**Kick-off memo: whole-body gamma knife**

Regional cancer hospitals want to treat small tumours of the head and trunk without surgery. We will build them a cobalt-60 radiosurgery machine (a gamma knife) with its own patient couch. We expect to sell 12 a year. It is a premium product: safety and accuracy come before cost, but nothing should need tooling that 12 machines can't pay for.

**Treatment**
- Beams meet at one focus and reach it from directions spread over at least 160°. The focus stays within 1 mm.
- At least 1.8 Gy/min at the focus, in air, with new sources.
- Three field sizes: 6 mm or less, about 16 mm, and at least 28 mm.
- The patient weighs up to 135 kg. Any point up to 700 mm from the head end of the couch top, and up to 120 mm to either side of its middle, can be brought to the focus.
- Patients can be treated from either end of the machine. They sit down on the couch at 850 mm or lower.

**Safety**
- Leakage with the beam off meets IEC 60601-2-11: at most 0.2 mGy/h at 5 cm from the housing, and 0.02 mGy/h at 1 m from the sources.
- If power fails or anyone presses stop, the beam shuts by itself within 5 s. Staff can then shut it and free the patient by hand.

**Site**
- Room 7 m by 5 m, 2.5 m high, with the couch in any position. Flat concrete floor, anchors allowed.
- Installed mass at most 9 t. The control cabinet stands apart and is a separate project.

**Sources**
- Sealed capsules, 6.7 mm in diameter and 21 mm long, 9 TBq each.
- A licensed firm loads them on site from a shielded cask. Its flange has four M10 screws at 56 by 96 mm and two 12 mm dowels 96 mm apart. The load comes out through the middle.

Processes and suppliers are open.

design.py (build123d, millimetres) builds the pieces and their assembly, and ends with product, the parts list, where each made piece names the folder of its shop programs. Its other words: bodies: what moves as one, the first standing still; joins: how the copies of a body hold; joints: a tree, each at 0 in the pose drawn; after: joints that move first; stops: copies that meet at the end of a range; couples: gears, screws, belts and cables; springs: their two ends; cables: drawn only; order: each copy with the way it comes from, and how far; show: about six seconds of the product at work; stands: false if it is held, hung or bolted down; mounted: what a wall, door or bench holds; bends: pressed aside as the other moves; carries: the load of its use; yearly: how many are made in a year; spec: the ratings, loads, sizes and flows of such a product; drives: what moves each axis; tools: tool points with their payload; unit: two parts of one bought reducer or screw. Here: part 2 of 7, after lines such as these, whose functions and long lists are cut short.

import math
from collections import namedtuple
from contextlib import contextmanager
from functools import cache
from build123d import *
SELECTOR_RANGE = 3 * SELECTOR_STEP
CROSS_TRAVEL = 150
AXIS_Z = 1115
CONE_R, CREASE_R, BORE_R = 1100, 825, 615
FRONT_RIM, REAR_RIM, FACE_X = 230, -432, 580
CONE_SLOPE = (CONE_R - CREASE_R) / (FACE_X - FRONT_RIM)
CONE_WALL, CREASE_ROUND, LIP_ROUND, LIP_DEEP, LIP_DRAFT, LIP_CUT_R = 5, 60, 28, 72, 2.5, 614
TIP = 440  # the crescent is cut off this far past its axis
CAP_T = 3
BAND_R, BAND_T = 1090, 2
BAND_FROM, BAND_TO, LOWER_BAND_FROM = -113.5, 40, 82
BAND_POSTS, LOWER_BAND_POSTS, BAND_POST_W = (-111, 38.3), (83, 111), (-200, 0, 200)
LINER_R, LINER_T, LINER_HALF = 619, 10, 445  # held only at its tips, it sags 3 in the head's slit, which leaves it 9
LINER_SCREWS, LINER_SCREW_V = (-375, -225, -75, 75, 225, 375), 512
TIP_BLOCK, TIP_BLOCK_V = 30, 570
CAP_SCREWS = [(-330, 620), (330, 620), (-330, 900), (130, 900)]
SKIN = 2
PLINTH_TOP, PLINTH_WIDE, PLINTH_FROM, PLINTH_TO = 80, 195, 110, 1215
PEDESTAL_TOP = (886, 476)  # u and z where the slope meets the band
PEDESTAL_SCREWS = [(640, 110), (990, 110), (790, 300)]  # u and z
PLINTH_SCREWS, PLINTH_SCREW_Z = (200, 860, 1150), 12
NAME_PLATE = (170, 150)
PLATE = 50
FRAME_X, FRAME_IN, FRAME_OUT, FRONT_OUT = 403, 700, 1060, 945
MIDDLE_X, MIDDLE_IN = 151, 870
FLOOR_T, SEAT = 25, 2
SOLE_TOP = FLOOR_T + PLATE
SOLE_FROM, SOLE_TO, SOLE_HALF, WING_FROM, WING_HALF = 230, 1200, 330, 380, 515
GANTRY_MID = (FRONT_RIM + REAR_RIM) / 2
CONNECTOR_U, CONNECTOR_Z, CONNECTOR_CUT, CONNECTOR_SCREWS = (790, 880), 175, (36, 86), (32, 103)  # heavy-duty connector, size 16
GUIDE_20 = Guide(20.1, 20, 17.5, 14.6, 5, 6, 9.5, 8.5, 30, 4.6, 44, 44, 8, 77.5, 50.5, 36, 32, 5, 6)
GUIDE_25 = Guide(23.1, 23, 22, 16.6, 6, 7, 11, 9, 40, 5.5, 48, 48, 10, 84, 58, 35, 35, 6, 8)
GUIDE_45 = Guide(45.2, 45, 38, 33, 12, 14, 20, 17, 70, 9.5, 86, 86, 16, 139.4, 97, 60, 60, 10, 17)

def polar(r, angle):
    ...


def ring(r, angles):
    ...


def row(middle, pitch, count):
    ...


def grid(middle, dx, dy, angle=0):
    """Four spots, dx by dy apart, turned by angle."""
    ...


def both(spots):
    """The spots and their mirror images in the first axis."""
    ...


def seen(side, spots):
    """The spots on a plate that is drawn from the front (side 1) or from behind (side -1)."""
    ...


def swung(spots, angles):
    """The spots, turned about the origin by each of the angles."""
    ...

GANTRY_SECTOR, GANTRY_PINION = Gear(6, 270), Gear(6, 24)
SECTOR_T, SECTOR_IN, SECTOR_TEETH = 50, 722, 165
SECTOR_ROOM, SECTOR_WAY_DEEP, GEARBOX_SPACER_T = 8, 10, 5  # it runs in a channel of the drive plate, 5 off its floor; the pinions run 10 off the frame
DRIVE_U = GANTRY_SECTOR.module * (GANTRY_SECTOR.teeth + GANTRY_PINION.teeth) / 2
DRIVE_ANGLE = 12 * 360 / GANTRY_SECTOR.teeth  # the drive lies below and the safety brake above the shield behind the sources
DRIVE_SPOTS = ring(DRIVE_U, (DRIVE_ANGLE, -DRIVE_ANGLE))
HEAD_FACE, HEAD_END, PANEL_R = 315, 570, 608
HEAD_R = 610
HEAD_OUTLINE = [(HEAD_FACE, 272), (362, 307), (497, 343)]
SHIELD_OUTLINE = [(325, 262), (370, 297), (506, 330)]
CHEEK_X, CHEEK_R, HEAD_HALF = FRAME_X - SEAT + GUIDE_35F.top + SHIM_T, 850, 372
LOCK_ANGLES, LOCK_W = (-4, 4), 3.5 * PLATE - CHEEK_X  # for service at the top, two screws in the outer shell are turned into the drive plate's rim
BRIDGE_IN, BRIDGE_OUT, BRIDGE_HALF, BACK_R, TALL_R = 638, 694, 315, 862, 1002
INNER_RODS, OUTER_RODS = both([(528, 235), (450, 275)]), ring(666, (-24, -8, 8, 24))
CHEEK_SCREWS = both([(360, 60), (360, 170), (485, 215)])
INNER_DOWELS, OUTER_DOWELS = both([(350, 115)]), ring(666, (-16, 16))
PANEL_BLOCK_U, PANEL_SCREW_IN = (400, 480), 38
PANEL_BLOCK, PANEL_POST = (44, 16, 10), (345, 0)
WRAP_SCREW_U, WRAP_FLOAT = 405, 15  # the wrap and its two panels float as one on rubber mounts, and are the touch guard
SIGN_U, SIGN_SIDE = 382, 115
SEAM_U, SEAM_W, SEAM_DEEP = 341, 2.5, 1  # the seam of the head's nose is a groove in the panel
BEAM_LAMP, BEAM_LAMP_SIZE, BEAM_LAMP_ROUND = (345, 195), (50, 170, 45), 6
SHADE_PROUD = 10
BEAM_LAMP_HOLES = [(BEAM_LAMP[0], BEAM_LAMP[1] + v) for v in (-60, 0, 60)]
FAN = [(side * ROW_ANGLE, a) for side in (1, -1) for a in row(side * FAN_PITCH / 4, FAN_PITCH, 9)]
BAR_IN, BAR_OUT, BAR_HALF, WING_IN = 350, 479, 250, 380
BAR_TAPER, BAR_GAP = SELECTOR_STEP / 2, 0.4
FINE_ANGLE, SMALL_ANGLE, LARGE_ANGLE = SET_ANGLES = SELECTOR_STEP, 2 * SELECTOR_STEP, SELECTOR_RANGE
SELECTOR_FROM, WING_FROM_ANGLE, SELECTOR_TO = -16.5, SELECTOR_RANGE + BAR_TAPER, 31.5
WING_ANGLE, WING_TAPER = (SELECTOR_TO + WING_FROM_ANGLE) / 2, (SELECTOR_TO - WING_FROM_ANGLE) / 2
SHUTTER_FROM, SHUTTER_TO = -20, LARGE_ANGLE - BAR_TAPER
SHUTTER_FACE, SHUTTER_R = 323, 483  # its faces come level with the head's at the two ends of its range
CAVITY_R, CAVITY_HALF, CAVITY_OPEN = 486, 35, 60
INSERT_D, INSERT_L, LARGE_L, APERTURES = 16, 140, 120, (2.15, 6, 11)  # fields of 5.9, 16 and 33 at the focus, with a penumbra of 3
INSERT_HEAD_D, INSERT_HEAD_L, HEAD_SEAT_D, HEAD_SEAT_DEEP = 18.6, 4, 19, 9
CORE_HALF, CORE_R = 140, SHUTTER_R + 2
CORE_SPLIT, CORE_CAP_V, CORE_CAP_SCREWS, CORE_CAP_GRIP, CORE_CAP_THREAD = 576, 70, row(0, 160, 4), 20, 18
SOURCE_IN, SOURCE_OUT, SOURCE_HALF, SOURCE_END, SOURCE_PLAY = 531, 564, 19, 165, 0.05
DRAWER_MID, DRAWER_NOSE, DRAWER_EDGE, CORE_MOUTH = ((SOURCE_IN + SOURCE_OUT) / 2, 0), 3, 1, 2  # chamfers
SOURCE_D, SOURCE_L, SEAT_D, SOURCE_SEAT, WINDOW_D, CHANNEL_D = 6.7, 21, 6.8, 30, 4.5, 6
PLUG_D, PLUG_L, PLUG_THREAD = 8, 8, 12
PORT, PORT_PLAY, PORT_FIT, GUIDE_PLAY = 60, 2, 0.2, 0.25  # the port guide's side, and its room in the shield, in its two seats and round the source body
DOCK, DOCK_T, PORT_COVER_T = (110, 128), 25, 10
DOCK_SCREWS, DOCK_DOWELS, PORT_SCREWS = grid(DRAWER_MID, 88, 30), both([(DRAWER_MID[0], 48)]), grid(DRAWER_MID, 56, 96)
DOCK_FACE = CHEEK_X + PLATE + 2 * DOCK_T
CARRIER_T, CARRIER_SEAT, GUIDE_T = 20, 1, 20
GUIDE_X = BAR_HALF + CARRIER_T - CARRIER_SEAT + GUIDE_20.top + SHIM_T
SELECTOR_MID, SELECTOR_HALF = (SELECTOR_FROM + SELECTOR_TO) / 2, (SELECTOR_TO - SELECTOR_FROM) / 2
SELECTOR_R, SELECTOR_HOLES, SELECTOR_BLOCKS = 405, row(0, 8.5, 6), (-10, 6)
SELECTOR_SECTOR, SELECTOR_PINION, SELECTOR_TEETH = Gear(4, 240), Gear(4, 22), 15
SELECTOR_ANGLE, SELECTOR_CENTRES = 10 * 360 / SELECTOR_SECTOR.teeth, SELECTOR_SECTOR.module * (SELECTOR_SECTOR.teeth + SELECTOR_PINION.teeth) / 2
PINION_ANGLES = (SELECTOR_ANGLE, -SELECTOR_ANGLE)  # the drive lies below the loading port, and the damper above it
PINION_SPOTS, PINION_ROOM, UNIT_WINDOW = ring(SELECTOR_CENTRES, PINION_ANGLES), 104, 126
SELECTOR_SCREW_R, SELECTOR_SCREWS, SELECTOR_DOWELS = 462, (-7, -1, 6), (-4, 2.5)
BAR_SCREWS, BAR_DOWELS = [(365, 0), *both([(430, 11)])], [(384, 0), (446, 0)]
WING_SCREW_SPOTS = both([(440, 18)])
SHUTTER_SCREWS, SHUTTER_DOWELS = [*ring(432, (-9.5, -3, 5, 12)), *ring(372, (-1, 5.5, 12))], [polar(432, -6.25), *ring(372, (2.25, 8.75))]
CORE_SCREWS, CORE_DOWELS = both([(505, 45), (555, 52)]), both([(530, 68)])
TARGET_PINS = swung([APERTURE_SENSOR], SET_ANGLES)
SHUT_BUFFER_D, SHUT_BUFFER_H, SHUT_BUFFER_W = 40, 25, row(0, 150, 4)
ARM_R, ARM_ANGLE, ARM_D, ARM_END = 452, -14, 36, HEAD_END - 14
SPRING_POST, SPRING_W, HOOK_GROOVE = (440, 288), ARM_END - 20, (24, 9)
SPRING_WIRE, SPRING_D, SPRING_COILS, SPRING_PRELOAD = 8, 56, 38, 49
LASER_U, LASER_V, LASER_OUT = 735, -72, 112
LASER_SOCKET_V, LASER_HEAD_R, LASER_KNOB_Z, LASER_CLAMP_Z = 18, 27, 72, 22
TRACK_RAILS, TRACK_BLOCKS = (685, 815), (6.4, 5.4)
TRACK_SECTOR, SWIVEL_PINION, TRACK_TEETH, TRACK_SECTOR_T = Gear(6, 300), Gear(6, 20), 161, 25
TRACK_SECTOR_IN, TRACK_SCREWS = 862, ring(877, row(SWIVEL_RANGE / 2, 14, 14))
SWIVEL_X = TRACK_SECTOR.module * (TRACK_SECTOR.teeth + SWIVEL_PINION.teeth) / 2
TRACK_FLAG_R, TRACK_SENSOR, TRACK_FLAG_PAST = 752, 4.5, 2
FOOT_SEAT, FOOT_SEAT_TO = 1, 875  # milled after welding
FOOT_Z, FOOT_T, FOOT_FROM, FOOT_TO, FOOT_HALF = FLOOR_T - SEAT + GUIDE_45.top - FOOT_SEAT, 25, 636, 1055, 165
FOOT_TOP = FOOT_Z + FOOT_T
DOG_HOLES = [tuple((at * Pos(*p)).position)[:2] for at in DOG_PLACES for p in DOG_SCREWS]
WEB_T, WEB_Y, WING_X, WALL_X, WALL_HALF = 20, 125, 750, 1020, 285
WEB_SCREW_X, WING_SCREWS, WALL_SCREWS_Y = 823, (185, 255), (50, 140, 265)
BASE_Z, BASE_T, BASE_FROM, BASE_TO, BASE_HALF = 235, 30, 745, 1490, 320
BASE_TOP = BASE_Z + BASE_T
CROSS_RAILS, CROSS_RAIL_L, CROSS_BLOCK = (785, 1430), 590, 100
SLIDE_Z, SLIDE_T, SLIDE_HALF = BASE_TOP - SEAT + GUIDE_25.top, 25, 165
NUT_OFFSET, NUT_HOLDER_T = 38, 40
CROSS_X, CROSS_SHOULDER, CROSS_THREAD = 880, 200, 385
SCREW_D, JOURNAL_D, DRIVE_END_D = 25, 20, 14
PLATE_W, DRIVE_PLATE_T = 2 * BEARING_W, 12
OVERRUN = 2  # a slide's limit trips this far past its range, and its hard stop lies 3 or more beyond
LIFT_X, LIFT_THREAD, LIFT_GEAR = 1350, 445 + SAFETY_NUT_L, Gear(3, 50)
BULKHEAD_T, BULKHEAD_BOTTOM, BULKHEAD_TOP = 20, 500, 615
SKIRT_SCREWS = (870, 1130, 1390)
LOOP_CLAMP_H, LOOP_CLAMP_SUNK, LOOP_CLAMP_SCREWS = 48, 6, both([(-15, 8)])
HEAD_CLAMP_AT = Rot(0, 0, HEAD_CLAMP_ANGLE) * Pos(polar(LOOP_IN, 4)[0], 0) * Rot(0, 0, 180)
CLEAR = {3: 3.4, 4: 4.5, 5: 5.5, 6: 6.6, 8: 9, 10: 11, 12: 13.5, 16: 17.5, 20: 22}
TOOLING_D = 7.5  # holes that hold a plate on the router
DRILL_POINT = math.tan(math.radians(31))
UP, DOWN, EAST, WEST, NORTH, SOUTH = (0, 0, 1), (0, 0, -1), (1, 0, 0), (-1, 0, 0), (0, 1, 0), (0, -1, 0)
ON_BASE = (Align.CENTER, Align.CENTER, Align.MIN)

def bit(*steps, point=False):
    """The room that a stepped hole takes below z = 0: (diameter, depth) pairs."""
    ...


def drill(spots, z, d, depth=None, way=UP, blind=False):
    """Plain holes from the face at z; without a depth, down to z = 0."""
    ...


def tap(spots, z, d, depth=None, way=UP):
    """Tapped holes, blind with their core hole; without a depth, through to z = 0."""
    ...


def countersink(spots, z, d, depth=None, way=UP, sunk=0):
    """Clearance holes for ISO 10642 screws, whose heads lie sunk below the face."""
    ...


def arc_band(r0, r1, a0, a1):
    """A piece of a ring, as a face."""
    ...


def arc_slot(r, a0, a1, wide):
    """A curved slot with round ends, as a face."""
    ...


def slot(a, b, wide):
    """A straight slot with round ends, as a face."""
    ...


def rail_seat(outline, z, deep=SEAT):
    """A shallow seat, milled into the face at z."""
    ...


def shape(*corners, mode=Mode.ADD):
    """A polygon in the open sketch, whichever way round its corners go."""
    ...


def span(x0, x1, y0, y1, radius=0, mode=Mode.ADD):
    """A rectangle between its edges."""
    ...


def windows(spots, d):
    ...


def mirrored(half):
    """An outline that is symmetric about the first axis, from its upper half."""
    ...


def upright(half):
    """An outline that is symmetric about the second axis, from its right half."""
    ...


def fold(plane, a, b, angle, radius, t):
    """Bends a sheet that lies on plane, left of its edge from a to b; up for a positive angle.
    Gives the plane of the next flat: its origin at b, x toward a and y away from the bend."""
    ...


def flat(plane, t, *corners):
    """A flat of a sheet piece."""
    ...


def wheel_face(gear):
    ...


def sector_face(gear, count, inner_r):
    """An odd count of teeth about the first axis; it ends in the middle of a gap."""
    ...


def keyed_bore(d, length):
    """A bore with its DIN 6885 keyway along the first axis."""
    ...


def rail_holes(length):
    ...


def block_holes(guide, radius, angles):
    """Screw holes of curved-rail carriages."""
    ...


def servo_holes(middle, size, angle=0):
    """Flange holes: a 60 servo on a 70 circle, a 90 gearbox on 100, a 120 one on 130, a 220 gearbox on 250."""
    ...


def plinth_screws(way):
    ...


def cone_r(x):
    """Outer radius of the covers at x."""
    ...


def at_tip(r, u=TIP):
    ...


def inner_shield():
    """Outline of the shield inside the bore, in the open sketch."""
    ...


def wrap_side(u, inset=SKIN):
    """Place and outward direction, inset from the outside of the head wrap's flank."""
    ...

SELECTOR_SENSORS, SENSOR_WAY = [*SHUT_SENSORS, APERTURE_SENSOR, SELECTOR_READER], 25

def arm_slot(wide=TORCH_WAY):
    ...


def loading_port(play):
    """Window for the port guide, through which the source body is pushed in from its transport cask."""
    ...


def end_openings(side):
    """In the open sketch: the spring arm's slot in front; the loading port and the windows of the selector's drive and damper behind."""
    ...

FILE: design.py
def outer_shield(outer, half=HEAD_HALF):
    Circle(outer)
    Circle(BRIDGE_IN, mode=Mode.SUBTRACT)
    span(0, outer + 1, -half, half, mode=Mode.INTERSECT)


def rods_and_eye():
    """Holes for the tie rods, and one in the upper flank for a lifting eye."""
    drill(OUTER_RODS, PLATE, CLEAR[20])
    tap([(640, -HEAD_HALF, PLATE / 2)], 0, 16, 30, SOUTH)


def motor_notches():
    for u, v in DRIVE_SPOTS:
        add(slot((u, v), (TALL_R + 100, v), 156), mode=Mode.SUBTRACT)


@cache
def make_bridge_plate():
    """Passes between the liner and the frame."""
    with BuildPart() as plate:
        with BuildSketch():
            outer_shield(BRIDGE_OUT, BRIDGE_HALF)
        extrude(amount=PLATE)
        drill(OUTER_RODS, PLATE, CLEAR[20])
        drill(OUTER_DOWELS, PLATE, 12)
    return plate.part


@cache
def make_back_plate():
    """Shield behind the sources."""
    with BuildPart() as plate:
        with BuildSketch():
            outer_shield(BACK_R)
        extrude(amount=PLATE)
        rods_and_eye()
    return plate.part


@cache
def make_notched_plate():
    """A back plate with room to draw the gantry's motor out of its gearbox."""
    with BuildPart() as plate:
        with BuildSketch():
            outer_shield(BACK_R)
            motor_notches()
        extrude(amount=PLATE)
        rods_and_eye()
    return plate.part


@cache
def make_tall_plate():
    """Shield behind the sources, notched for the motor and the brake; the front one carries the head's cable clamp."""
    with BuildPart() as plate:
        with BuildSketch():
            outer_shield(TALL_R)
            motor_notches()
        extrude(amount=PLATE)
        rods_and_eye()
        tap([(HEAD_CLAMP_AT * Pos(*p, PLATE)).position for p in LOOP_CLAMP_SCREWS], 0, 5, 14)
    return plate.part


@cache
def make_gearbox_plate():
    """Shield behind the sources, between the two gearboxes."""
    with BuildPart() as plate:
        with BuildSketch():
            outer_shield(TALL_R)
            for side in (1, -1):
                with Locations(Rot(0, 0, side * DRIVE_ANGLE)):
                    span(DRIVE_U - 114, TALL_R + 100, -side * 114, side * 300, 15, Mode.SUBTRACT)
        extrude(amount=PLATE)
        rods_and_eye()
    return plate.part


GEARBOX_PILOT, GEARBOX_SEAT, DRIVE_TOOLING = 180, 180.2, [(940, 0), *both([(660, 180), (590, 340)])]
SECTOR_OUT = GANTRY_SECTOR.module * (GANTRY_SECTOR.teeth / 2 + 1)
SECTOR_WAY = arc_slot((SECTOR_IN + SECTOR_OUT) / 2, -32, 32, SECTOR_OUT - SECTOR_IN + 2 * SECTOR_ROOM)


@cache
def make_drive_plate():
    with BuildPart() as plate:
        with BuildSketch():
            outer_shield(TALL_R, HEAD_HALF)
            windows(DRIVE_SPOTS, GEARBOX_SEAT)
        extrude(amount=PLATE)
        rail_seat(SECTOR_WAY, SECTOR_WAY_DEEP, SECTOR_WAY_DEEP)
        drill(OUTER_RODS, PLATE, CLEAR[20])
        tap(swung(servo_holes((DRIVE_U, 0), 220), (DRIVE_ANGLE, -DRIVE_ANGLE)), PLATE, 16)
        drill(DRIVE_TOOLING, PLATE, TOOLING_D)
        for a in LOCK_ANGLES:
            drill([(*polar(TALL_R + 1, a), PLATE / 2)], 0, CLEAR[20], 31, (*polar(1, a), 0), blind=True)
    return plate.part


@cache
def make_gearbox_spacer():
    """Lies under a gearbox's flange, and brings its pinion level with the sector."""
    with BuildPart() as spacer:
        with BuildSketch():
            RectangleRounded(220, 220, 20)
            windows([(0, 0)], GEARBOX_PILOT + 1)
            windows(servo_holes((0, 0), 220), CLEAR[16])
        extrude(amount=GEARBOX_SPACER_T)
    return spacer.part


THIN_END_T, NUT_RECESS = CHEEK_X - GUIDE_X - GUIDE_T - 2 * PLATE, 40


def end_plate(side, t):
    """Two thick ones at each end are clamped by the shield's own rods and take the cheek's screws; the thin one makes room for the nuts."""
    thin = t < PLATE
    with BuildPart() as plate:
        with BuildSketch():
            inner_shield()
            end_openings(side)
            if thin:
                for u, v in INNER_RODS:
                    add(slot((u, v), (u, 2 * v), NUT_RECESS), mode=Mode.SUBTRACT)
        extrude(amount=t)
        drill(INNER_DOWELS, t, CLEAR[20])
        if thin:
            drill(CHEEK_SCREWS, t, CLEAR[16])
        else:
            drill(INNER_RODS, t, CLEAR[20])
            tap(CHEEK_SCREWS, t * (side > 0), 16, 34, (0, 0, side))
        if side > 0:
            drill(SELECTOR_SENSORS, t, SENSOR_WAY)
    return plate.part


@cache
def make_end_plate():
    return end_plate(1, PLATE)


@cache
def make_thin_end_plate():
    return end_plate(1, THIN_END_T)


@cache
def make_rear_end_plate():
    return end_plate(-1, PLATE)


@cache
def make_thin_rear_plate():
    return end_plate(-1, THIN_END_T)


def side_shield(swing, pinion=False):
    """Lies beside the core and clears the selector, which reaches to the angle swing."""
    with BuildPart() as plate:
        with BuildSketch():
            inner_shield()
            span(0, HEAD_R + 1, -HEAD_HALF - 1, CORE_HALF + 1, mode=Mode.SUBTRACT)
            add(arc_band(100, CAVITY_R, -5, swing), mode=Mode.SUBTRACT)
            if pinion:
                windows(PINION_SPOTS[:1], PINION_ROOM)
        extrude(amount=PLATE)
        drill(INNER_RODS[:2], PLATE, CLEAR[20])
    return plate.part


@cache
def make_side_plate():
    return side_shield(CAVITY_HALF)


@cache
def make_upper_side_plate():
    """The shutter swings out past it."""
    return side_shield(CAVITY_OPEN)


@cache
def make_guide_spacer():
    """The last side plate at each of the selector's pinions."""
    return side_shield(CAVITY_OPEN, True)


GEARBOX_90_PILOT, GUIDE_TOOLING = 80, both([(350, 30), (400, 270)])
GEARBOX_120_PILOT = 100  # wider than the pinion, which comes out through its seat
GEARBOX_120_SEAT = GEARBOX_120_PILOT + 0.05


def guide_plate(side):
    """Carries the selector's carriages and the core; the front one also the sensors, the rear one the drive, the damper and the port guide."""
    outer, way = (GUIDE_T, UP) if side > 0 else (0, DOWN)
    with BuildPart() as plate:
        with BuildSketch():
            inner_shield()
            if side > 0:
                arm_slot(ARM_D + 6)
            else:
                windows(PINION_SPOTS, GEARBOX_120_SEAT)
                loading_port(PORT_FIT)
        extrude(amount=GUIDE_T)
        drill(INNER_RODS, GUIDE_T, CLEAR[20])
        drill(INNER_DOWELS, GUIDE_T, 20)
        drill(CORE_DOWELS, GUIDE_T, 10)
        countersink(block_holes(GUIDE_20, SELECTOR_R, SELECTOR_BLOCKS), outer, 5, GUIDE_T, way)
        countersink(CORE_SCREWS, outer, 10, GUIDE_T, way)
        spot, out = Vector(*SHIELD_OUTLINE[1]) + Vector(*SHIELD_OUTLINE[2]), Vector(*SHIELD_OUTLINE[2]) - Vector(*SHIELD_OUTLINE[1])
        tap([(spot.X / 2 + 0.35 * out.X, -spot.Y / 2 - 0.35 * out.Y, GUIDE_T / 2)], 0, 12, 24, Vector(-out.Y, -out.X).normalized())  # for a lifting eye
        if side > 0:
            tap(SELECTOR_SENSORS, GUIDE_T, 12)
        else:
            tap(swung(servo_holes((SELECTOR_CENTRES, 0), 120), PINION_ANGLES), GUIDE_T, 8)
            drill(GUIDE_TOOLING, GUIDE_T, TOOLING_D)
    return plate.part


@cache
def make_guide_plate():
    return guide_plate(1)


@cache
def make_rear_guide_plate():
    return guide_plate(-1)


def ray(turn, fan):
    """Direction from the focus to a source."""
    return Vector(*polar(math.cos(math.radians(fan)), turn), math.sin(math.radians(fan)))


def on_face(way, u):
    return way * (u / way.X)


def beam_places(u, angle=0):
    """Where the beams leave the face at u, looking toward the sources; the whole set is turned by angle."""
    return [Rot(0, 0, angle) * Location(Plane(on_face(ray(*beam), u), z_dir=ray(*beam))) for beam in FAN]


def along_beams(tool, u, angle=0):
    """Takes the tool out along each beam, from the face at u."""
    with Locations(*beam_places(u, angle)):
        add(tool, mode=Mode.SUBTRACT)


def drawer_section(play=0):
    span(SOURCE_IN + play, SOURCE_OUT - play, play - SOURCE_HALF, SOURCE_HALF - play)


@cache
def core_mouth():
    """The room of the lead-in at the core's rear end."""
    with BuildPart() as mouth:
        with BuildSketch(Plane.XY.offset(-GUIDE_X)):
            drawer_section(-CORE_MOUTH)
        extrude(amount=2 * CORE_MOUTH, taper=45)
    return mouth.part


def core_cap_spots(u):
    return [(u, side * CORE_CAP_V, w) for side in (1, -1) for w in CORE_CAP_SCREWS]


@cache
def make_shield_core():
    """Tungsten alloy. The source body lies in an open channel that is milled and ground from end to end; a bore leads from each source toward the focus."""
    mouth = core_mouth()
    with BuildPart() as core:
        with BuildSketch():
            add(arc_band(CORE_R, HEAD_R, -45, 45))
            span(0, CORE_SPLIT, -CORE_HALF, CORE_HALF, mode=Mode.INTERSECT)
            span(SOURCE_IN, HEAD_R, -SOURCE_HALF, SOURCE_HALF, DRAWER_EDGE, Mode.SUBTRACT)
        extrude(amount=GUIDE_X, both=True)
        add(mouth, mode=Mode.SUBTRACT)
        along_beams(bit((CHANNEL_D, -4), (CHANNEL_D, 70)), SOURCE_IN)
        drill(PINION_SPOTS, -GUIDE_X, PINION_ROOM, 32, DOWN)
        drill(core_cap_spots(CORE_SPLIT), 0, 8, CORE_CAP_THREAD, EAST)
        for way in (1, -1):
            drill(CORE_SCREWS, way * GUIDE_X, 10, 20, (0, 0, way))
            drill(CORE_DOWELS, way * GUIDE_X, 10, 14, (0, 0, way))
    return core.part


@cache
def make_core_cap():
    """Tungsten alloy behind the sources. Its ground tongue closes the core's channel, and steps the seam."""
    mouth = core_mouth()
    with BuildPart() as cap:
        with BuildSketch():
            Circle(HEAD_R)
            span(CORE_SPLIT, HEAD_R + 1, -CORE_HALF, CORE_HALF, mode=Mode.INTERSECT)
            span(SOURCE_OUT, CORE_SPLIT, SOURCE_PLAY - SOURCE_HALF, SOURCE_HALF - SOURCE_PLAY)
        extrude(amount=GUIDE_X, both=True)
        add(mouth, mode=Mode.SUBTRACT)
        drill(core_cap_spots(HEAD_R), 0, CLEAR[8], HEAD_R - CORE_SPLIT, EAST)
        drill(core_cap_spots(HEAD_R), 0, 15, HEAD_R - CORE_SPLIT - CORE_CAP_GRIP, EAST)
    return cap.part


def drawer_bar(z0, z1):
    """A bar that slides in the core, with its long edges broken and a lead-in at each end."""
    with BuildPart() as bar:
        with BuildSketch(Plane.XY.offset(z0)):
            drawer_section(SOURCE_PLAY)
        extrude(amount=z1 - z0)
        chamfer(bar.edges().filter_by(Axis.Z, reverse=True), DRAWER_NOSE)
        with BuildSketch(Plane.XY.offset(z0)) as section:
            drawer_section(SOURCE_PLAY)
            chamfer(section.vertices(), DRAWER_EDGE)
        extrude(amount=z1 - z0, mode=Mode.INTERSECT)
    return bar.part


SEAT_CONE = (SEAT_D - WINDOW_D) / 2 * DRILL_POINT


@cache
def make_source_body():
    """The drawer that the licensed supplier loads: eighteen seats in two staggered rows, each aimed at the focus."""
    seat = bit((PLUG_D, -8), (PLUG_D, PLUG_THREAD), (SEAT_D, PLUG_THREAD), (SEAT_D, SOURCE_SEAT), (WINDOW_D, SOURCE_SEAT + SEAT_CONE), (WINDOW_D, 50))
    with BuildPart() as body:
        add(drawer_bar(-SOURCE_END, SOURCE_END))
        along_beams(seat, SOURCE_OUT)
        tap([DRAWER_MID], -SOURCE_END, 8, 12, DOWN)  # for the cask's loading rod
    return body.part


PORT_GUIDE_L = DOCK_FACE - GUIDE_X
PORT_PLUG_L = PORT_GUIDE_L - 5


@cache
def make_core_plug():
    """Tungsten bar that fills the core's channel, before the source body and behind it."""
    with BuildPart() as bar:
        add(drawer_bar(0, GUIDE_X - SOURCE_END))
        drill([DRAWER_MID], 0, 8, 12, DOWN)
    return bar.part


@cache
def make_port_plug():
    with BuildPart() as bar:
        add(drawer_bar(0, PORT_PLUG_L))
        tap([DRAWER_MID], 0, 8, 16, DOWN)  # for the loading rod
    return bar.part


GUIDE_CHANNEL = ((SOURCE_OUT - SOURCE_IN) / 2 + GUIDE_PLAY, SOURCE_HALF + GUIDE_PLAY)  # half width and depth


def port_guide_screws(wall, y):
    return [(wall * (PORT / 2 - 7), y, z) for z in row(PORT_GUIDE_L / 2, 150, 2)]


@cache
def make_port_guide():
    """Two of these, screwed face to face, carry the source body from the cask to the core."""
    half, deep = GUIDE_CHANNEL
    with BuildPart() as guide:
        with BuildSketch():
            span(-PORT / 2, PORT / 2, 0, PORT / 2)
            span(-half, half, -1, deep, mode=Mode.SUBTRACT)
        extrude(amount=PORT_GUIDE_L)
        countersink(port_guide_screws(1, PORT / 2), 0, 5, PORT / 2, NORTH)
        tap(port_guide_screws(-1, 0), 0, 5, 12, SOUTH)
    return guide.part


@cache
def make_dock_plate():
    """Two of these bring the port's face out beyond all else on the cheek. The cask's flange goes on the dowels and the threads of the cover."""
    with BuildPart() as plate:
        with BuildSketch():
            with Locations(DRAWER_MID):
                RectangleRounded(*DOCK, 15)
            loading_port(PORT_FIT)
        extrude(amount=DOCK_T)
        countersink(DOCK_SCREWS, DOCK_T, 8)
        drill(DOCK_DOWELS, DOCK_T, 12)
        tap(PORT_SCREWS, DOCK_T, 10)
    return plate.part


PORT_SET_SCREW = (DRAWER_MID[0], 10)


@cache
def make_port_cover():
    """Its set screw presses the plugs and the source body against the front guide plate."""
    with BuildPart() as cover:
        with BuildSketch():
            with Locations(DRAWER_MID):
                RectangleRounded(*DOCK, 15)
        extrude(amount=PORT_COVER_T)
        countersink(PORT_SCREWS, PORT_COVER_T, 10)
        drill(DOCK_DOWELS, PORT_COVER_T, 12.5)
        tap([PORT_SET_SCREW], PORT_COVER_T, 10)
    return cover.part


def wedge_half(u, taper):
    return u * math.tan(math.radians(taper)) - BAR_GAP


def wedge(inner, taper, screw_spots):
    with BuildSketch() as outline:
        shape(*mirrored([(u, wedge_half(u, taper)) for u in (inner, BAR_OUT)]))
    extrude(outline.sketch, amount=BAR_HALF, both=True)
    for way in (1, -1):
        tap(screw_spots, way * BAR_HALF, 8, 12, (0, 0, way))


def insert_seats(u, angle=0):
    along_beams(bit((HEAD_SEAT_D, -8), (HEAD_SEAT_D, HEAD_SEAT_DEEP), (INSERT_D, HEAD_SEAT_DEEP + (HEAD_SEAT_D - INSERT_D) / 2 * DRILL_POINT), (INSERT_D, 180)), u, angle)


@cache
def make_collimator_bar():
    """The wedge of the large apertures, with a reamed seat in line with every source; its ends are ground and dowelled."""
    with BuildPart() as bar:
        wedge(BAR_IN, BAR_TAPER, BAR_SCREWS)
        insert_seats(BAR_OUT)
        for way in (1, -1):
            drill(BAR_DOWELS, way * BAR_HALF, 8, 14, (0, 0, way), blind=True)
    return bar.part


SHUT_BUFFER_R = (SHUT_BUFFER_H - BAR_GAP) / math.tan(math.radians(CAVITY_HALF - SELECTOR_TO)) + SHUT_BUFFER_D / 2 - 3
SHUT_BUFFER_U, SHUT_BUFFER_WAY = polar(SHUT_BUFFER_R, WING_TAPER)[0], (*polar(1, 90 + WING_TAPER), 0)
SHUT_BUFFERS = [(SHUT_BUFFER_U, wedge_half(SHUT_BUFFER_U, WING_TAPER), w) for w in SHUT_BUFFER_W]


@cache
def make_wing_bar():
    """Solid; it covers the room beside the large apertures, and carries the buffers on which the selector shuts."""
    with BuildPart() as bar:
        wedge(WING_IN, WING_TAPER, WING_SCREW_SPOTS)
        tap(SHUT_BUFFERS, 0, 8, 20, SHUT_BUFFER_WAY)
    return bar.part


@cache
def make_shutter_block():
    """Tungsten alloy, 140 or more along every beam. It reaches past the core on the upper side, and seats the fine and the small apertures."""
    ends = (SHUTTER_FROM, SHUTTER_TO)
    inner = [polar(SHUTTER_FACE / math.cos(math.radians(max(a, SELECTOR_RANGE - a))), a) for a in (SHUTTER_FROM, SELECTOR_RANGE / 2, SHUTTER_TO)]
    with BuildPart() as block:
        with BuildSketch():
            add(arc_band(SHUTTER_FACE, SHUTTER_R, *ends))
            shape(*inner, *ring(2 * SHUTTER_R, ends[::-1]), mode=Mode.INTERSECT)
        extrude(amount=BAR_HALF, both=True)
        for angle in (FINE_ANGLE, SMALL_ANGLE):
            insert_seats(SHUTTER_R, angle)
        for way in (1, -1):
            drill(SHUTTER_SCREWS + SHUTTER_DOWELS, way * BAR_HALF, 8, 14, (0, 0, way))
    return block.part


INSERT_LAND, INSERT_TIGHT, INSERT_FREE, INSERT_STEP = 20, 0.04, 0.1, 1
INSERT_SUNK = HEAD_SEAT_DEEP + (HEAD_SEAT_D - INSERT_HEAD_D) / 2 * DRILL_POINT - INSERT_HEAD_L
INSERT_NECK = INSERT_HEAD_L + (INSERT_HEAD_D - INSERT_D - INSERT_TIGHT) / 2 * DRILL_POINT


def insert(aperture, length):
    """Pressed in by its land until the head seats, so that it can't fall toward the patient; the bore narrows toward the focus."""
    head, land, shank, bore = INSERT_HEAD_D / 2, (INSERT_D + INSERT_TIGHT) / 2, (INSERT_D - INSERT_FREE) / 2, aperture / 2
    mouth = [(bore, -length / 2 - INSERT_STEP / 2 * math.tan(math.radians(20))), (bore + INSERT_STEP / 2, -length / 2), (bore + INSERT_STEP / 2, 0)]
    with BuildPart() as part:
        with BuildSketch(Plane.XZ):
            shape(*mouth, (head - 0.5, 0), (head, -0.5), (head, -INSERT_HEAD_L), (land, -INSERT_NECK), (land, -INSERT_LAND), (shank, -INSERT_LAND - 1), (shank, 0.5 - length), (shank - 0.5, -length), (bore, -length))
        revolve(axis=Axis.Z)
    return part.part


@cache
def make_fine_collimator():
    return insert(APERTURES[0], INSERT_L)


@cache
def make_small_collimator():
    return insert(APERTURES[1], INSERT_L)


@cache
def make_large_collimator():
    return insert(APERTURES[2], LARGE_L)


CARRIER_SCREWS = swung(BAR_SCREWS, [LARGE_ANGLE]) + swung(WING_SCREW_SPOTS, [WING_ANGLE]) + SHUTTER_SCREWS
CARRIER_DOWELS, CARRIER_TOOLING = swung(BAR_DOWELS, [LARGE_ANGLE]) + SHUTTER_DOWELS, [polar(450, -5), polar(372, 15), polar(428, WING_ANGLE)]
SELECTOR_SECTOR_ANGLES = [a + SELECTOR_RANGE / 2 for a in PINION_ANGLES]
SELECTOR_SECTOR_SCREWS, SELECTOR_SECTOR_DOWELS = (swung(ring(SELECTOR_SCREW_R, angles), SELECTOR_SECTOR_ANGLES) for angles in (SELECTOR_SCREWS, SELECTOR_DOWELS))
ARM_SPOT = polar(ARM_R, ARM_ANGLE)


def carrier_seat(side):
    return arc_slot(SELECTOR_R, side * SELECTOR_MID - SELECTOR_HALF, side * SELECTOR_MID + SELECTOR_HALF, GUIDE_20.seat)


def carrier(side):
    """Holds the ends of the shutter and the bars, and a curved rail in a milled seat; its outer face is uppermost."""
    with BuildPart() as plate:
        with BuildSketch():
            add(arc_band(SELECTOR_R - 13, SHUTTER_R - 2, side * SELECTOR_MID - SELECTOR_HALF, side * SELECTOR_MID + SELECTOR_HALF))
            add(arc_band(BAR_IN + 2, SELECTOR_R, *sorted((-side * BAR_TAPER, side * WING_FROM_ANGLE))))
        extrude(amount=CARRIER_T)
        rail_seat(carrier_seat(side), CARRIER_T, CARRIER_SEAT)
        countersink(seen(side, CARRIER_SCREWS), CARRIER_T, 8)
        drill(seen(side, CARRIER_DOWELS), CARRIER_T, 8)
        drill(seen(side, CARRIER_TOOLING), CARRIER_T, TOOLING_D)
        tap(ring(SELECTOR_R, [side * SELECTOR_MID + a for a in SELECTOR_HOLES]), CARRIER_T, 5)
        if side > 0:
            tap([ARM_SPOT], CARRIER_T, 20)
            drill(TARGET_PINS, CARRIER_T, 6)
        else:
            tap(seen(side, SELECTOR_SECTOR_SCREWS), CARRIER_T, 6)
            drill(seen(side, SELECTOR_SECTOR_DOWELS), CARRIER_T, 6)
    return plate.part


@cache
def make_carrier():
    return carrier(1)


@cache
def make_rear_carrier():
    return carrier(-1)


SELECTOR_SECTOR_T, SELECTOR_SECTOR_IN = 20, 440


@cache
def make_selector_sector():
    with BuildPart() as sector:
        with BuildSketch():
            add(sector_face(SELECTOR_SECTOR, SELECTOR_TEETH, SELECTOR_SECTOR_IN))
        extrude(amount=SELECTOR_SECTOR_T)
        drill(ring(SELECTOR_SCREW_R, SELECTOR_SCREWS), SELECTOR_SECTOR_T, CLEAR[6])
        drill(ring(SELECTOR_SCREW_R, SELECTOR_DOWELS), SELECTOR_SECTOR_T, 6)
    return sector.part


ARM_L, SPRING_POST_L = ARM_END - BAR_HALF - CARRIER_T, ARM_END - CHEEK_X - PLATE


def hook_post(length):
    """Screwed onto a stud by a bar through its cross hole; the spring's hook lies in its groove."""
    (root, wide), r, mid = HOOK_GROOVE, ARM_D / 2, length - ARM_END + SPRING_W
    with BuildPart() as post:
        with BuildSketch(Plane.XZ):
            shape((0, 0), (r, 0), (r, mid - wide / 2), (root / 2, mid - wide / 2), (root / 2, mid + wide / 2), (r, mid + wide / 2), (r, length), (0, length))
        revolve(axis=Axis.Z)
        tap([(0, 0)], 0, 20, 26, DOWN)
        drill([(r, 0, length - 8)], 0, 7, ARM_D, EAST)
    return post.part


@cache
def make_spring_arm():
    return hook_post(ARM_L)


@cache
def make_spring_post():
    return hook_post(SPRING_POST_L)


SPRING_WAY = (Vector(*SPRING_POST) - Vector(*ARM_SPOT)).normalized()
SPRING_L = math.dist(SPRING_POST, ARM_SPOT) - ARM_D


@cache
def make_shutter_spring():
    """Pulls the selector shut, hooked in the grooves of the arm and the post."""
    return tube(SPRING_D, SPRING_D - 2 * SPRING_WIRE, SPRING_L)


# Gear, face width, hub diameter, hub length, bore, set screw
Wheel = namedtuple("Wheel", "gear face hub hub_l bore screw")
GANTRY_WHEEL = Wheel(GANTRY_PINION, 49, 105, 23, 65, 10)
SELECTOR_WHEEL = Wheel(SELECTOR_PINION, 18, 60, 24, 32, 6)
SWIVEL_WHEEL = Wheel(SWIVEL_PINION, 26, 56, 38, 22, 6)
LIFT_PINION_WHEEL = Wheel(LIFT_GEAR, 20, 46, 12, 22, 6)
LIFT_WHEEL = Wheel(LIFT_GEAR, 20, 41, 12, DRIVE_END_D, 6)


def wheel(w):
    """A spur gear with its hub downward, a keyway and a set screw over the key."""
    with BuildPart() as part:
        with BuildSketch(Plane.XY.offset(w.hub_l)):
            add(wheel_face(w.gear))
        extrude(amount=w.face, dir=UP)
        Cylinder(w.hub / 2, w.hub_l, align=ON_BASE)
        keyed_bore(w.bore, w.hub_l + w.face)
        drill([(w.hub / 2, 0, w.hub_l / 2)], 0, w.screw, (w.hub - w.bore) / 2 + 1, EAST)
    return part.part


@cache
def make_gantry_pinion():
    return wheel(GANTRY_WHEEL)


@cache
def make_selector_pinion():
    return wheel(SELECTOR_WHEEL)


@cache
def make_swivel_pinion():
    return wheel(SWIVEL_WHEEL)


@cache
def make_lift_pinion():
    return wheel(LIFT_PINION_WHEEL)


@cache
def make_lift_gear():
    return wheel(LIFT_WHEEL)


@cache
def make_head_wrap():
    with BuildPart() as wrap:
        with BuildSketch():
            with BuildLine() as line:
                FilletPolyline(*reversed(HEAD_OUTLINE), *[(u, -v) for u, v in HEAD_OUTLINE], radius=12)
            add(strip(Wire(line.edges()), SKIN, inside=(HEAD_R, 0)))
        extrude(amount=HEAD_END, both=True)
        spot, out = wrap_side(WRAP_SCREW_U)
        for side in (1, -1):
            drill([(spot.X, side * spot.Y, way * (CHEEK_X + PLATE / 2)) for way in (1, -1)], 0, CLEAR[6], SKIN + 1, (-out.X, -side * out.Y, 0))
    return wrap.part

def strip(line, t, inside):
    """Section of a bent sheet: the line and its parallel on the side of a point."""
    faces = [Face(line.offset_2d(t, side=side, closed=True)) for side in (Side.LEFT, Side.RIGHT)]
    face = min(faces, key=lambda f: f.distance_to(Vector(*inside)))
    return face if face.normal_at().Z > 0 else -face


PANEL_SCREWS = both([tuple(wrap_side(u, PANEL_SCREW_IN)[0])[:2] for u in PANEL_BLOCK_U])


@cache
def make_panel_block():
    """Welded into an end of the wrap; a panel is screwed to four of them"""
    with BuildPart() as block:
        Box(*PANEL_BLOCK, align=(Align.MIN, Align.CENTER, Align.MIN))
        tap([(PANEL_SCREW_IN - SKIN, 0)], PANEL_BLOCK[2], 6)
    return block.part


def head_panel(holes, d):
    with BuildPart() as panel:
        with BuildSketch() as outline:
            shape(*mirrored([*HEAD_OUTLINE, (HEAD_R + 50, HEAD_OUTLINE[-1][1])]))
            fillet([v for v in outline.vertices() if v.X < HEAD_OUTLINE[-1][0] - 1], 12)
            Circle(PANEL_R, mode=Mode.INTERSECT)
            windows(PANEL_SCREWS, CLEAR[6])
            windows(holes, d)
        extrude(amount=CAP_T)
    return panel.part


@cache
def make_head_panel():
    with BuildPart() as panel:
        add(head_panel(BEAM_LAMP_HOLES, CLEAR[6]))
        rail_seat(slot(*SEAM_ENDS, SEAM_W), CAP_T, SEAM_DEEP)
    return panel.part


SEAM_ENDS = both([(SEAM_U, HEAD_OUTLINE[1][1])])


@cache
def make_rear_head_panel():
    """The hand crank goes through it into the damper's shaft"""
    return head_panel(seen(-1, PINION_SPOTS[1:]), CRANK_KEY + 6)


@cache
def make_lamp_shade():
    """A dark angle over the beam lamp's top and along its side toward the patient."""
    wide, long, high = BEAM_LAMP_SIZE
    with BuildPart() as shade:
        with BuildSketch():
            with BuildLine() as line:
                FilletPolyline((wide / 2 - BEAM_LAMP_ROUND, -long / 2), (-wide / 2, -long / 2), (-wide / 2, long / 2 - BEAM_LAMP_ROUND), radius=BEAM_LAMP_ROUND)
            add(strip(Wire(line.edges()), SKIN, inside=(-wide, -long)))
        extrude(amount=high + SHADE_PROUD)
    return shade.part


@cache
def make_warning_plate():
    with BuildPart() as plate:
        with BuildSketch() as outline:
            RegularPolygon(SIGN_SIDE / math.sqrt(3), 3)
            fillet(outline.vertices(), 4)
        extrude(amount=1)
    return plate.part


# ======================================================================== Gantry covers

def cone_body(height, wall=0, below=0):
    """The solid under a cone, wall inside its visible face, with the sunk floor that is cut out for the bore."""
    slant = math.hypot(1, CONE_SLOPE)
    r = lambda z: CONE_R - CONE_SLOPE * z - wall * slant
    top, floor = height - wall, height - LIP_DEEP
    with BuildPart() as body:
        with BuildSketch(Plane.XZ) as section:
            lip_foot = BORE_R + wall - LIP_DRAFT
            shape((0, -below), (r(-below), -below), (r(top), top), (BORE_R + wall - LIP_DRAFT * wall / LIP_DEEP, top), (lip_foot, floor), (0, floor))
            crease, lip = sorted((v for v in section.vertices() if abs(v.Y - top) < 0.01), key=lambda v: -v.X)
            fillet(crease, CREASE_ROUND - wall)
            fillet(min(section.vertices(), key=lambda v: (Vector(v) - Vector(lip)).length), LIP_ROUND - wall)
        revolve(axis=Axis.Z)
    return body.part


FRONT_CONE_H, REAR_CONE_H = FACE_X - FRONT_RIM, FACE_X + REAR_RIM
FRONT_WALL, REAR_WALL = 4.9, 4.3  # sheets of 6 and 5, thinned by the draw
LASER_SCREWS = grid((LASER_U, LASER_V), 30, 50)
LASER_LEAD = (LASER_U, LASER_SOCKET_V)


def cone(height, wall, holes=()):
    with BuildPart() as cover:
        add(cone_body(height, CONE_WALL - wall))
        add(cone_body(height, CONE_WALL, 10), mode=Mode.SUBTRACT)
        with BuildSketch():
            span(-TIP, -2 * CONE_R, -2 * CONE_R, 2 * CONE_R)
            Circle(LIP_CUT_R)
        extrude(amount=height, mode=Mode.SUBTRACT)
        Cylinder(CONE_R - 0.55, height, align=ON_BASE, mode=Mode.INTERSECT)  # the rim's sharp edge is broken
        for spots, d in holes:
            drill(spots, height, d, CONE_WALL)
    return cover.part


@cache
def make_front_cone():
    return cone(FRONT_CONE_H, FRONT_WALL, [(LASER_SCREWS, CLEAR[6]), ([LASER_LEAD], 20.5)])


@cache
def make_rear_cone():
    return cone(REAR_CONE_H, REAR_WALL)


GLUE_LINE = 0.1
BLOCK_T, BLOCK_TOP, BLOCK_SCREW_W = 28, BAND_R - BAND_T - GLUE_LINE, MIDDLE_X + PLATE / 2 - FRONT_RIM


@cache
def make_cover_block():
    """Bonded into a cone; its tongue lies on the frame's rim and carries the band. Drawn in radius and w."""
    w = lambda r: (CONE_R - CONE_WALL * math.hypot(1, CONE_SLOPE) - GLUE_LINE - r) / CONE_SLOPE
    low, step = FRAME_OUT - 30, MIDDLE_X + PLATE + 6 - FRONT_RIM
    with BuildPart() as block:
        with BuildSketch() as outline:
            shape((FRAME_OUT, BLOCK_SCREW_W - 20), (BLOCK_TOP, BLOCK_SCREW_W - 20), (BLOCK_TOP, w(BLOCK_TOP)), (low, w(low)), (low, step), (FRAME_OUT, step))
            fillet(outline.vertices().sort_by_distance((FRAME_OUT, step))[0], 6)
        extrude(amount=BLOCK_T / 2, both=True)
        countersink([(BLOCK_TOP, BLOCK_SCREW_W, 0)], 0, 8, BLOCK_TOP - FRAME_OUT, EAST)
    return block.part


@cache
def make_tip_block():
    """Bonded into a cone's tip, with an insert for the tip cap's screw."""
    with BuildPart() as block:
        Box(TIP_BLOCK, 2 * TIP_BLOCK, TIP_BLOCK, align=ON_BASE)
        drill([(0, 0)], TIP_BLOCK, 7, 14, blind=True)
    return block.part


TIP_BLOCK_X = FACE_X - CONE_WALL - TIP_BLOCK / 2
LINER_FLANGE_V = 560


@cache
def make_tip_cap():
    """Drawn in x and v; it lies just inside the cut ends of the covers."""
    inner = lambda x: at_tip(cone_r(x) - CONE_WALL * math.hypot(1, CONE_SLOPE) - 1.5)
    face, lip, band = FACE_X - CONE_WALL - 1, at_tip(BORE_R + CONE_WALL + 1, TIP - CAP_T), at_tip(BAND_R - BAND_T - 1)
    front, rear = ([(way * (face - 25), inner(way * (face - 25)) - 2), (way * face, inner(way * face) - 22), (way * face, lip + 30), (way * (face - 22), lip), (way * (LINER_HALF + 2), lip), (way * (LINER_HALF + 2), LINER_FLANGE_V + 2)] for way in (1, -1))
    with BuildPart() as cap:
        with BuildSketch():
            shape((REAR_RIM - 7, band), (FRONT_RIM + 7, band), *front, *reversed(rear))
            windows(CAP_SCREWS + [(way * TIP_BLOCK_X, TIP_BLOCK_V) for way in (1, -1)], CLEAR[6])
        extrude(amount=CAP_T)
    return cap.part


BAND_W = FRONT_RIM - REAR_RIM - 2


def band(a0, a1, posts):
    """Drawn about the middle of its width."""
    with BuildPart() as sheet:
        with BuildSketch():
            add(arc_band(BAND_R - BAND_T, BAND_R, a0, a1))
        extrude(amount=BAND_W / 2, both=True)
        for a in posts:
            drill([(*polar(BAND_R + 1, a), w) for w in BAND_POST_W], 0, CLEAR[6], BAND_T + 2, (*polar(1, a), 0))
    return sheet.part


@cache
def make_band():
    return band(BAND_FROM, BAND_TO, BAND_POSTS)


@cache
def make_lower_band():
    return band(LOWER_BAND_FROM, -BAND_FROM, LOWER_BAND_POSTS)


LINER_FLAT = 5  # degrees of the liner's circle that stay flat before the end bend


@cache
def make_liner_half():
    """Polished plate that closes the bore; two are butt-welded, run through the slit in the head and are screwed to the tips."""
    bend_r = 15
    centre_r, centre_u = LINER_R + LINER_T + bend_r, CAP_T - TIP + bend_r
    end = math.degrees(math.acos(centre_u / centre_r)) - LINER_FLAT
    out, ahead = Vector(*polar(1, end)), Vector(*polar(1, end + 90))
    plane, lead = Plane(out * LINER_R, ahead.cross(out), out), (centre_u - centre_r * out.X) / ahead.X
    with BuildPart() as liner:
        with BuildSketch():
            add(arc_band(LINER_R, LINER_R + LINER_T, 0, end))
        extrude(amount=LINER_HALF, both=True)
        flat(plane, LINER_T, (-LINER_HALF, 0), (LINER_HALF, 0), (LINER_HALF, lead), (-LINER_HALF, lead))
        flange = fold(plane, (LINER_HALF, lead), (-LINER_HALF, lead), end, bend_r, LINER_T)
        rise = LINER_FLANGE_V - flange.origin.Y
        flat(flange, LINER_T, (0, 0), (2 * LINER_HALF, 0), (2 * LINER_HALF, rise), (0, rise))
        drill([(CAP_T - TIP - LINER_T, LINER_SCREW_V, x) for x in LINER_SCREWS], 0, CLEAR[8], LINER_T, WEST)
    return liner.part


SLOPE_ANGLE = math.degrees(math.atan2(PEDESTAL_TOP[1] - PLINTH_TOP, PLINTH_TO - PEDESTAL_TOP[0]))
SLOPE_L = math.hypot(PEDESTAL_TOP[1] - PLINTH_TOP, PLINTH_TO - PEDESTAL_TOP[0]) - 6
SLOPE = Plane((GANTRY_MID, -PLINTH_TO, PLINTH_TOP), WEST, (0, *polar(1, SLOPE_ANGLE - 90)))  # outer face; z points inward
BEND_R = 3


@cache
def make_pedestal_cover():
    """The slope, with its two sides and its skirt bent from it; drawn in place."""
    half = SOLE_HALF - BEND_R
    with BuildPart() as cover:
        flat(SLOPE, SKIN, (-half, 4), (half, 4), (half, SLOPE_L), (-half, SLOPE_L))
        skirt = fold(SLOPE, (4 - half, 4), (half - 4, 4), 90 - SLOPE_ANGLE, BEND_R, SKIN)
        drop = skirt.origin.Z - 4
        flat(skirt, SKIN, (0, 0), (2 * half - 8, 0), (2 * half - 8, drop), (0, drop))
        for way in (1, -1):
            ends = [(way * half, 10), (way * half, SLOPE_L)][::way]
            side = fold(SLOPE, *ends, 90, BEND_R, SKIN)
            root = sorted((side.origin, side.from_local_coords((SLOPE_L - 10, 0))), key=lambda p: p.Z)
            x = side.origin.X
            outline = [root[0], Vector(x, root[0].Y, SOLE_TOP + 2), Vector(x, -300, SOLE_TOP + 2), Vector(x, -300, root[1].Z), root[1]]
            flat(side, SKIN, *[tuple(side.to_local_coords(p))[:2] for p in outline])
            with Locations(Location(Plane((x, 0, AXIS_Z), z_dir=EAST))):
                Cylinder(CONE_R + 2, 2 * (SKIN + BEND_R), mode=Mode.SUBTRACT)
            drill([(x, -u, z) for u, z in PEDESTAL_SCREWS], 0, CLEAR[6], SKIN, -side.z_dir)
        with BuildSketch(Plane.YZ.offset(REAR_RIM - SKIN)):
            span(-CONNECTOR_U[1] - 35, -CONNECTOR_U[0] + 35, CONNECTOR_Z - 68, CONNECTOR_Z + 68, 8)
        extrude(amount=2 * SKIN, mode=Mode.SUBTRACT)
    return cover.part


@cache
def make_name_plate():
    with BuildPart() as plate:
        with BuildSketch():
            RectangleRounded(*NAME_PLATE, 5)
        extrude(amount=1)
    return plate.part


def plinth(way):
    """A box beside the pedestal, drawn upside down from its inner edge and the gantry's axis; way is 1 in front, -1 behind."""
    inset = SKIN + BEND_R
    wide, near, far = PLINTH_WIDE - SKIN - inset, PLINTH_TO - inset, PLINTH_FROM + inset
    drop, over_ring = PLINTH_TOP - inset - 4, PLINTH_TOP - inset - FLOOR_T - 2
    notch = (435, 800) if way > 0 else (far + 4, 660)  # where the floor ring passes
    with BuildPart() as cover:
        flat(Plane.XY, SKIN, (0, 400), (0, near), (wide, near), (wide, far), (92, far), (62, 260))
        side = fold(Plane.XY, (wide, far + 4), (wide, near - 4), 90, BEND_R, SKIN)
        x = lambda u: near - 4 - u
        tail = [(x(notch[0]), over_ring), (x(notch[0]), drop), (x(far + 4), drop)] if way > 0 else [(x(notch[0]), over_ring)]
        flat(side, SKIN, (0, 0), (0, drop), (x(notch[1]), drop), (x(notch[1]), over_ring), *tail, (x(far + 4), 0))
        drill([side.from_local_coords((x(u), PLINTH_TOP - inset - PLINTH_SCREW_Z)) for u in plinth_screws(way)], 0, CLEAR[5], SKIN, -side.z_dir)
        end = fold(Plane.XY, (wide - 4, near), (0, near), 90, BEND_R, SKIN)
        flat(end, SKIN, (0, 0), (wide - 4, 0), (wide - 4, drop), (0, drop))
        end = fold(Plane.XY, (96, far), (wide - 4, far), 90, BEND_R, SKIN)
        flat(end, SKIN, (0, 0), (wide - 100, 0), (wide - 100, over_ring), (0, over_ring))
        if way < 0:
            mirror(about=Plane.YZ, mode=Mode.REPLACE)
    return cover.part


@cache
def make_front_plinth():
    return plinth(1)


@cache
def make_rear_plinth():
    return plinth(-1)


LASER_D = 40


@cache
def make_laser_mount():
    """Stands out from the cone and holds the laser's barrel; drawn with the barrel's bore upright."""
    with BuildPart() as mount:
        with BuildSketch():
            span(0, LASER_OUT + 30, -30, 30)
            windows([(LASER_OUT, 0)], LASER_D)
        extrude(amount=35, both=True)
        tap([(0, y, z) for y, z in grid((0, 0), 30, 50)], 0, 6, 14, WEST)
        drill([(LASER_OUT + 30, 0, LASER_CLAMP_Z)], 0, 6, 11, EAST)
    return mount.part


@cache
def make_laser_backing():
    """Bonded inside the cone, where it spreads a pull on the laser"""
    with BuildPart() as plate:
        with BuildSketch():
            span(-70, 35, -100, 70, 10)
            windows(grid((0, 0), 30, 50), CLEAR[6])
        extrude(amount=CAP_T)
    return plate.part


# ======================================================================== Couch: swivel and cross slide

TRACK_BLOCK_HOLES = [p for r, a in zip(TRACK_RAILS, TRACK_BLOCKS) for p in block_holes(GUIDE_45, r, (-a, a))]
FOOT_TOOLING = both([(895, 75), (995, 85)])
FOOT_SEAT_OUTLINE = (Pos((FOOT_FROM - 12 + FOOT_SEAT_TO) / 2, 0) * RectangleRounded(FOOT_SEAT_TO - FOOT_FROM + 12, 2 * FOOT_HALF + 24, 12)).face()
SWIVEL_SENSOR, GUARD_SCREWS = polar(TRACK_FLAG_R, TRACK_SENSOR), (-90, 90)


@cache
def make_swivel_sector():
    with BuildPart() as sector:
        with BuildSketch():
            add(sector_face(TRACK_SECTOR, TRACK_TEETH, TRACK_SECTOR_IN))
        extrude(amount=TRACK_SECTOR_T)
        drill([(y, -x) for x, y in TRACK_SCREWS], TRACK_SECTOR_T, CLEAR[8])
    return sector.part


@cache
def make_foot_plate():
    with BuildPart() as plate:
        with BuildSketch():
            span(FOOT_FROM, FOOT_TO, -FOOT_HALF, FOOT_HALF, 20)
            windows([(SWIVEL_X, 0)], GEARBOX_90_PILOT + 0.6)
        extrude(amount=FOOT_T)
        rail_seat(FOOT_SEAT_OUTLINE, FOOT_SEAT, FOOT_SEAT)
        drill(TRACK_BLOCK_HOLES + DOG_HOLES, FOOT_T, CLEAR[10])
        drill(FOOT_TOOLING, FOOT_T, TOOLING_D)
        tap(servo_holes((SWIVEL_X, 0), 90), FOOT_T, 6)
        tap([SWIVEL_SENSOR], FOOT_T, 12)
        tap([(FOOT_TO, y, FOOT_T / 2) for y in GUARD_SCREWS], 0, 5, 12, EAST)
    return plate.part


@cache
def make_pinion_guard():
    """Hangs round the foot's outer end, down to the track; drawn in place"""
    half, low, high = FOOT_HALF + 1 - BEND_R, FLOOR_T + 4, FOOT_TOP - 2
    back = Plane((FOOT_TO + SKIN, 0, 0), SOUTH, WEST)
    with BuildPart() as guard:
        flat(back, SKIN, (-half, low), (half, low), (half, high), (-half, high))
        for edge in (((half, low), (half, high)), ((-half, high), (-half, low))):
            flat(fold(back, *edge, 90, BEND_R, SKIN), SKIN, (0, 0), (high - low, 0), (high - low, 135), (0, 135))
        drill([(FOOT_TO + SKIN, y, FOOT_Z + FOOT_T / 2) for y in GUARD_SCREWS], 0, CLEAR[5], SKIN, EAST)
    return guard.part


def top_holes(places):
    tap([(x, BASE_Z, WEB_T / 2) for x in places], 0, 10, 23, NORTH)


@cache
def make_foot_web():
    with BuildPart() as web:
        with BuildSketch():
            shape((FOOT_FROM + 17, FOOT_TOP), (WALL_X, FOOT_TOP), (WALL_X, BASE_Z), (WING_X - 2, BASE_Z), (WING_X - 2, BASE_Z - 25), (FOOT_FROM + 17, FOOT_TOP + 22))
            windows([(880, 177)], 70)
        extrude(amount=WEB_T)
        top_holes([WEB_SCREW_X])
    return web.part


WALL_EDGE = [(FOOT_HALF - 5, FOOT_TOP), (WALL_HALF, BASE_Z - 20), (WALL_HALF, BASE_Z)]


@cache
def make_foot_wing():
    with BuildPart() as wing:
        with BuildSketch():
            shape((WEB_Y + WEB_T, FOOT_TOP), *WALL_EDGE, (WEB_Y + WEB_T, BASE_Z))
        extrude(amount=WEB_T)
        top_holes(WING_SCREWS)
    return wing.part


@cache
def make_foot_wall():
    with BuildPart() as wall:
        with BuildSketch():
            shape(*upright(WALL_EDGE))
        extrude(amount=WEB_T)
        top_holes([side * y for side in (1, -1) for y in WALL_SCREWS_Y])
    return wall.part


DRIVE_WINDOW, RAM_WINDOW = (838, 1015, -225, 280), (1050, 1385, -215, 215)
CROSS_Z = SLIDE_Z - NUT_OFFSET
CROSS_PLATE_Y, CROSS_END_Y = CROSS_SHOULDER + PLATE_W, CROSS_SHOULDER - CROSS_THREAD
EAR_X, EAR_TOP = (DRIVE_WINDOW[0] - 12, DRIVE_WINDOW[1] + 13), 294
EAR_SCREWS = [(x, y) for x in EAR_X for y in (CROSS_PLATE_Y + DRIVE_PLATE_T / 2, CROSS_END_Y - BULKHEAD_T / 2)]
CROSS_SENSORS = both([(1470, SLIDE_HALF - CROSS_TRAVEL - OVERRUN)])
SKIRT_SCREW_Y, END_SKIRT_SCREWS = 304, (-150, 150)
BASE_SCREWS = both([(WEB_SCREW_X, WEB_Y + WEB_T / 2), *[(WING_X + WEB_T / 2, y) for y in WING_SCREWS], *[(WALL_X + WEB_T / 2, y) for y in WALL_SCREWS_Y]])
BASE_CABLE_WAY = (1466, 248)
BASE_TOOLING = both([(1110, 250), (1330, 250)])
CROSS_SEATS = [slot((x, -CROSS_RAIL_L / 2), (x, CROSS_RAIL_L / 2), GUIDE_25.seat) for x in CROSS_RAILS]


@cache
def make_base_plate():
    with BuildPart() as plate:
        with BuildSketch():
            span(BASE_FROM, BASE_TO, -BASE_HALF, BASE_HALF, 5)
            span(*DRIVE_WINDOW, 3, Mode.SUBTRACT)
            span(*RAM_WINDOW, 20, Mode.SUBTRACT)
            span(BASE_CABLE_WAY[0] - 16, BASE_TO + 30, BASE_CABLE_WAY[1] - 36, BASE_CABLE_WAY[1] + 36, 10, Mode.SUBTRACT)
        extrude(amount=BASE_T)
        countersink(BASE_SCREWS, BASE_T, 10)
        for x, seat in zip(CROSS_RAILS, CROSS_SEATS):
            rail_seat(seat, BASE_T)
            tap([(x, y) for y in rail_holes(CROSS_RAIL_L)], BASE_T - SEAT, 6, 15)
        tap(EAR_SCREWS, BASE_T, 6, 15)
        tap(CROSS_SENSORS, BASE_T, 12)
        drill(BASE_TOOLING, BASE_T, TOOLING_D)
        tap(both([(x, SKIRT_SCREW_Y) for x in SKIRT_SCREWS]) + [(BASE_TO - 22, y) for y in END_SKIRT_SCREWS], 0, 5, 12, DOWN)
        tap([(BASE_FROM, y, BASE_T / 2) for y in END_SKIRT_SCREWS], 0, 5, 12, WEST)
    return plate.part


BASE_BAR = (540, 25, 35)


@cache
def make_base_bar():
    """Stiffens the base beside its windows."""
    with BuildPart() as bar:
        Box(*BASE_BAR, align=ON_BASE)
    return bar.part


def eared_bar():
    """A bar that hangs in the base's window by two ears, in the open sketch."""
    x0, x1 = DRIVE_WINDOW[0] + 4, DRIVE_WINDOW[1] - 4
    e0, e1, top = EAR_X[0] - 11, EAR_X[1] + 11, CROSS_Z + 34
    shape((x0, CROSS_Z - 34), (x1, CROSS_Z - 34), (x1, BASE_TOP), (e1, BASE_TOP), (e1, EAR_TOP), (x1 + 6, EAR_TOP), (x1, top), (x0, top), (x0 - 6, EAR_TOP), (e0, EAR_TOP), (e0, BASE_TOP), (x0, BASE_TOP))


SERVO_60_PILOT, MOTOR_WINDOW, MOTOR_HOLE = 50, 52.5, 7
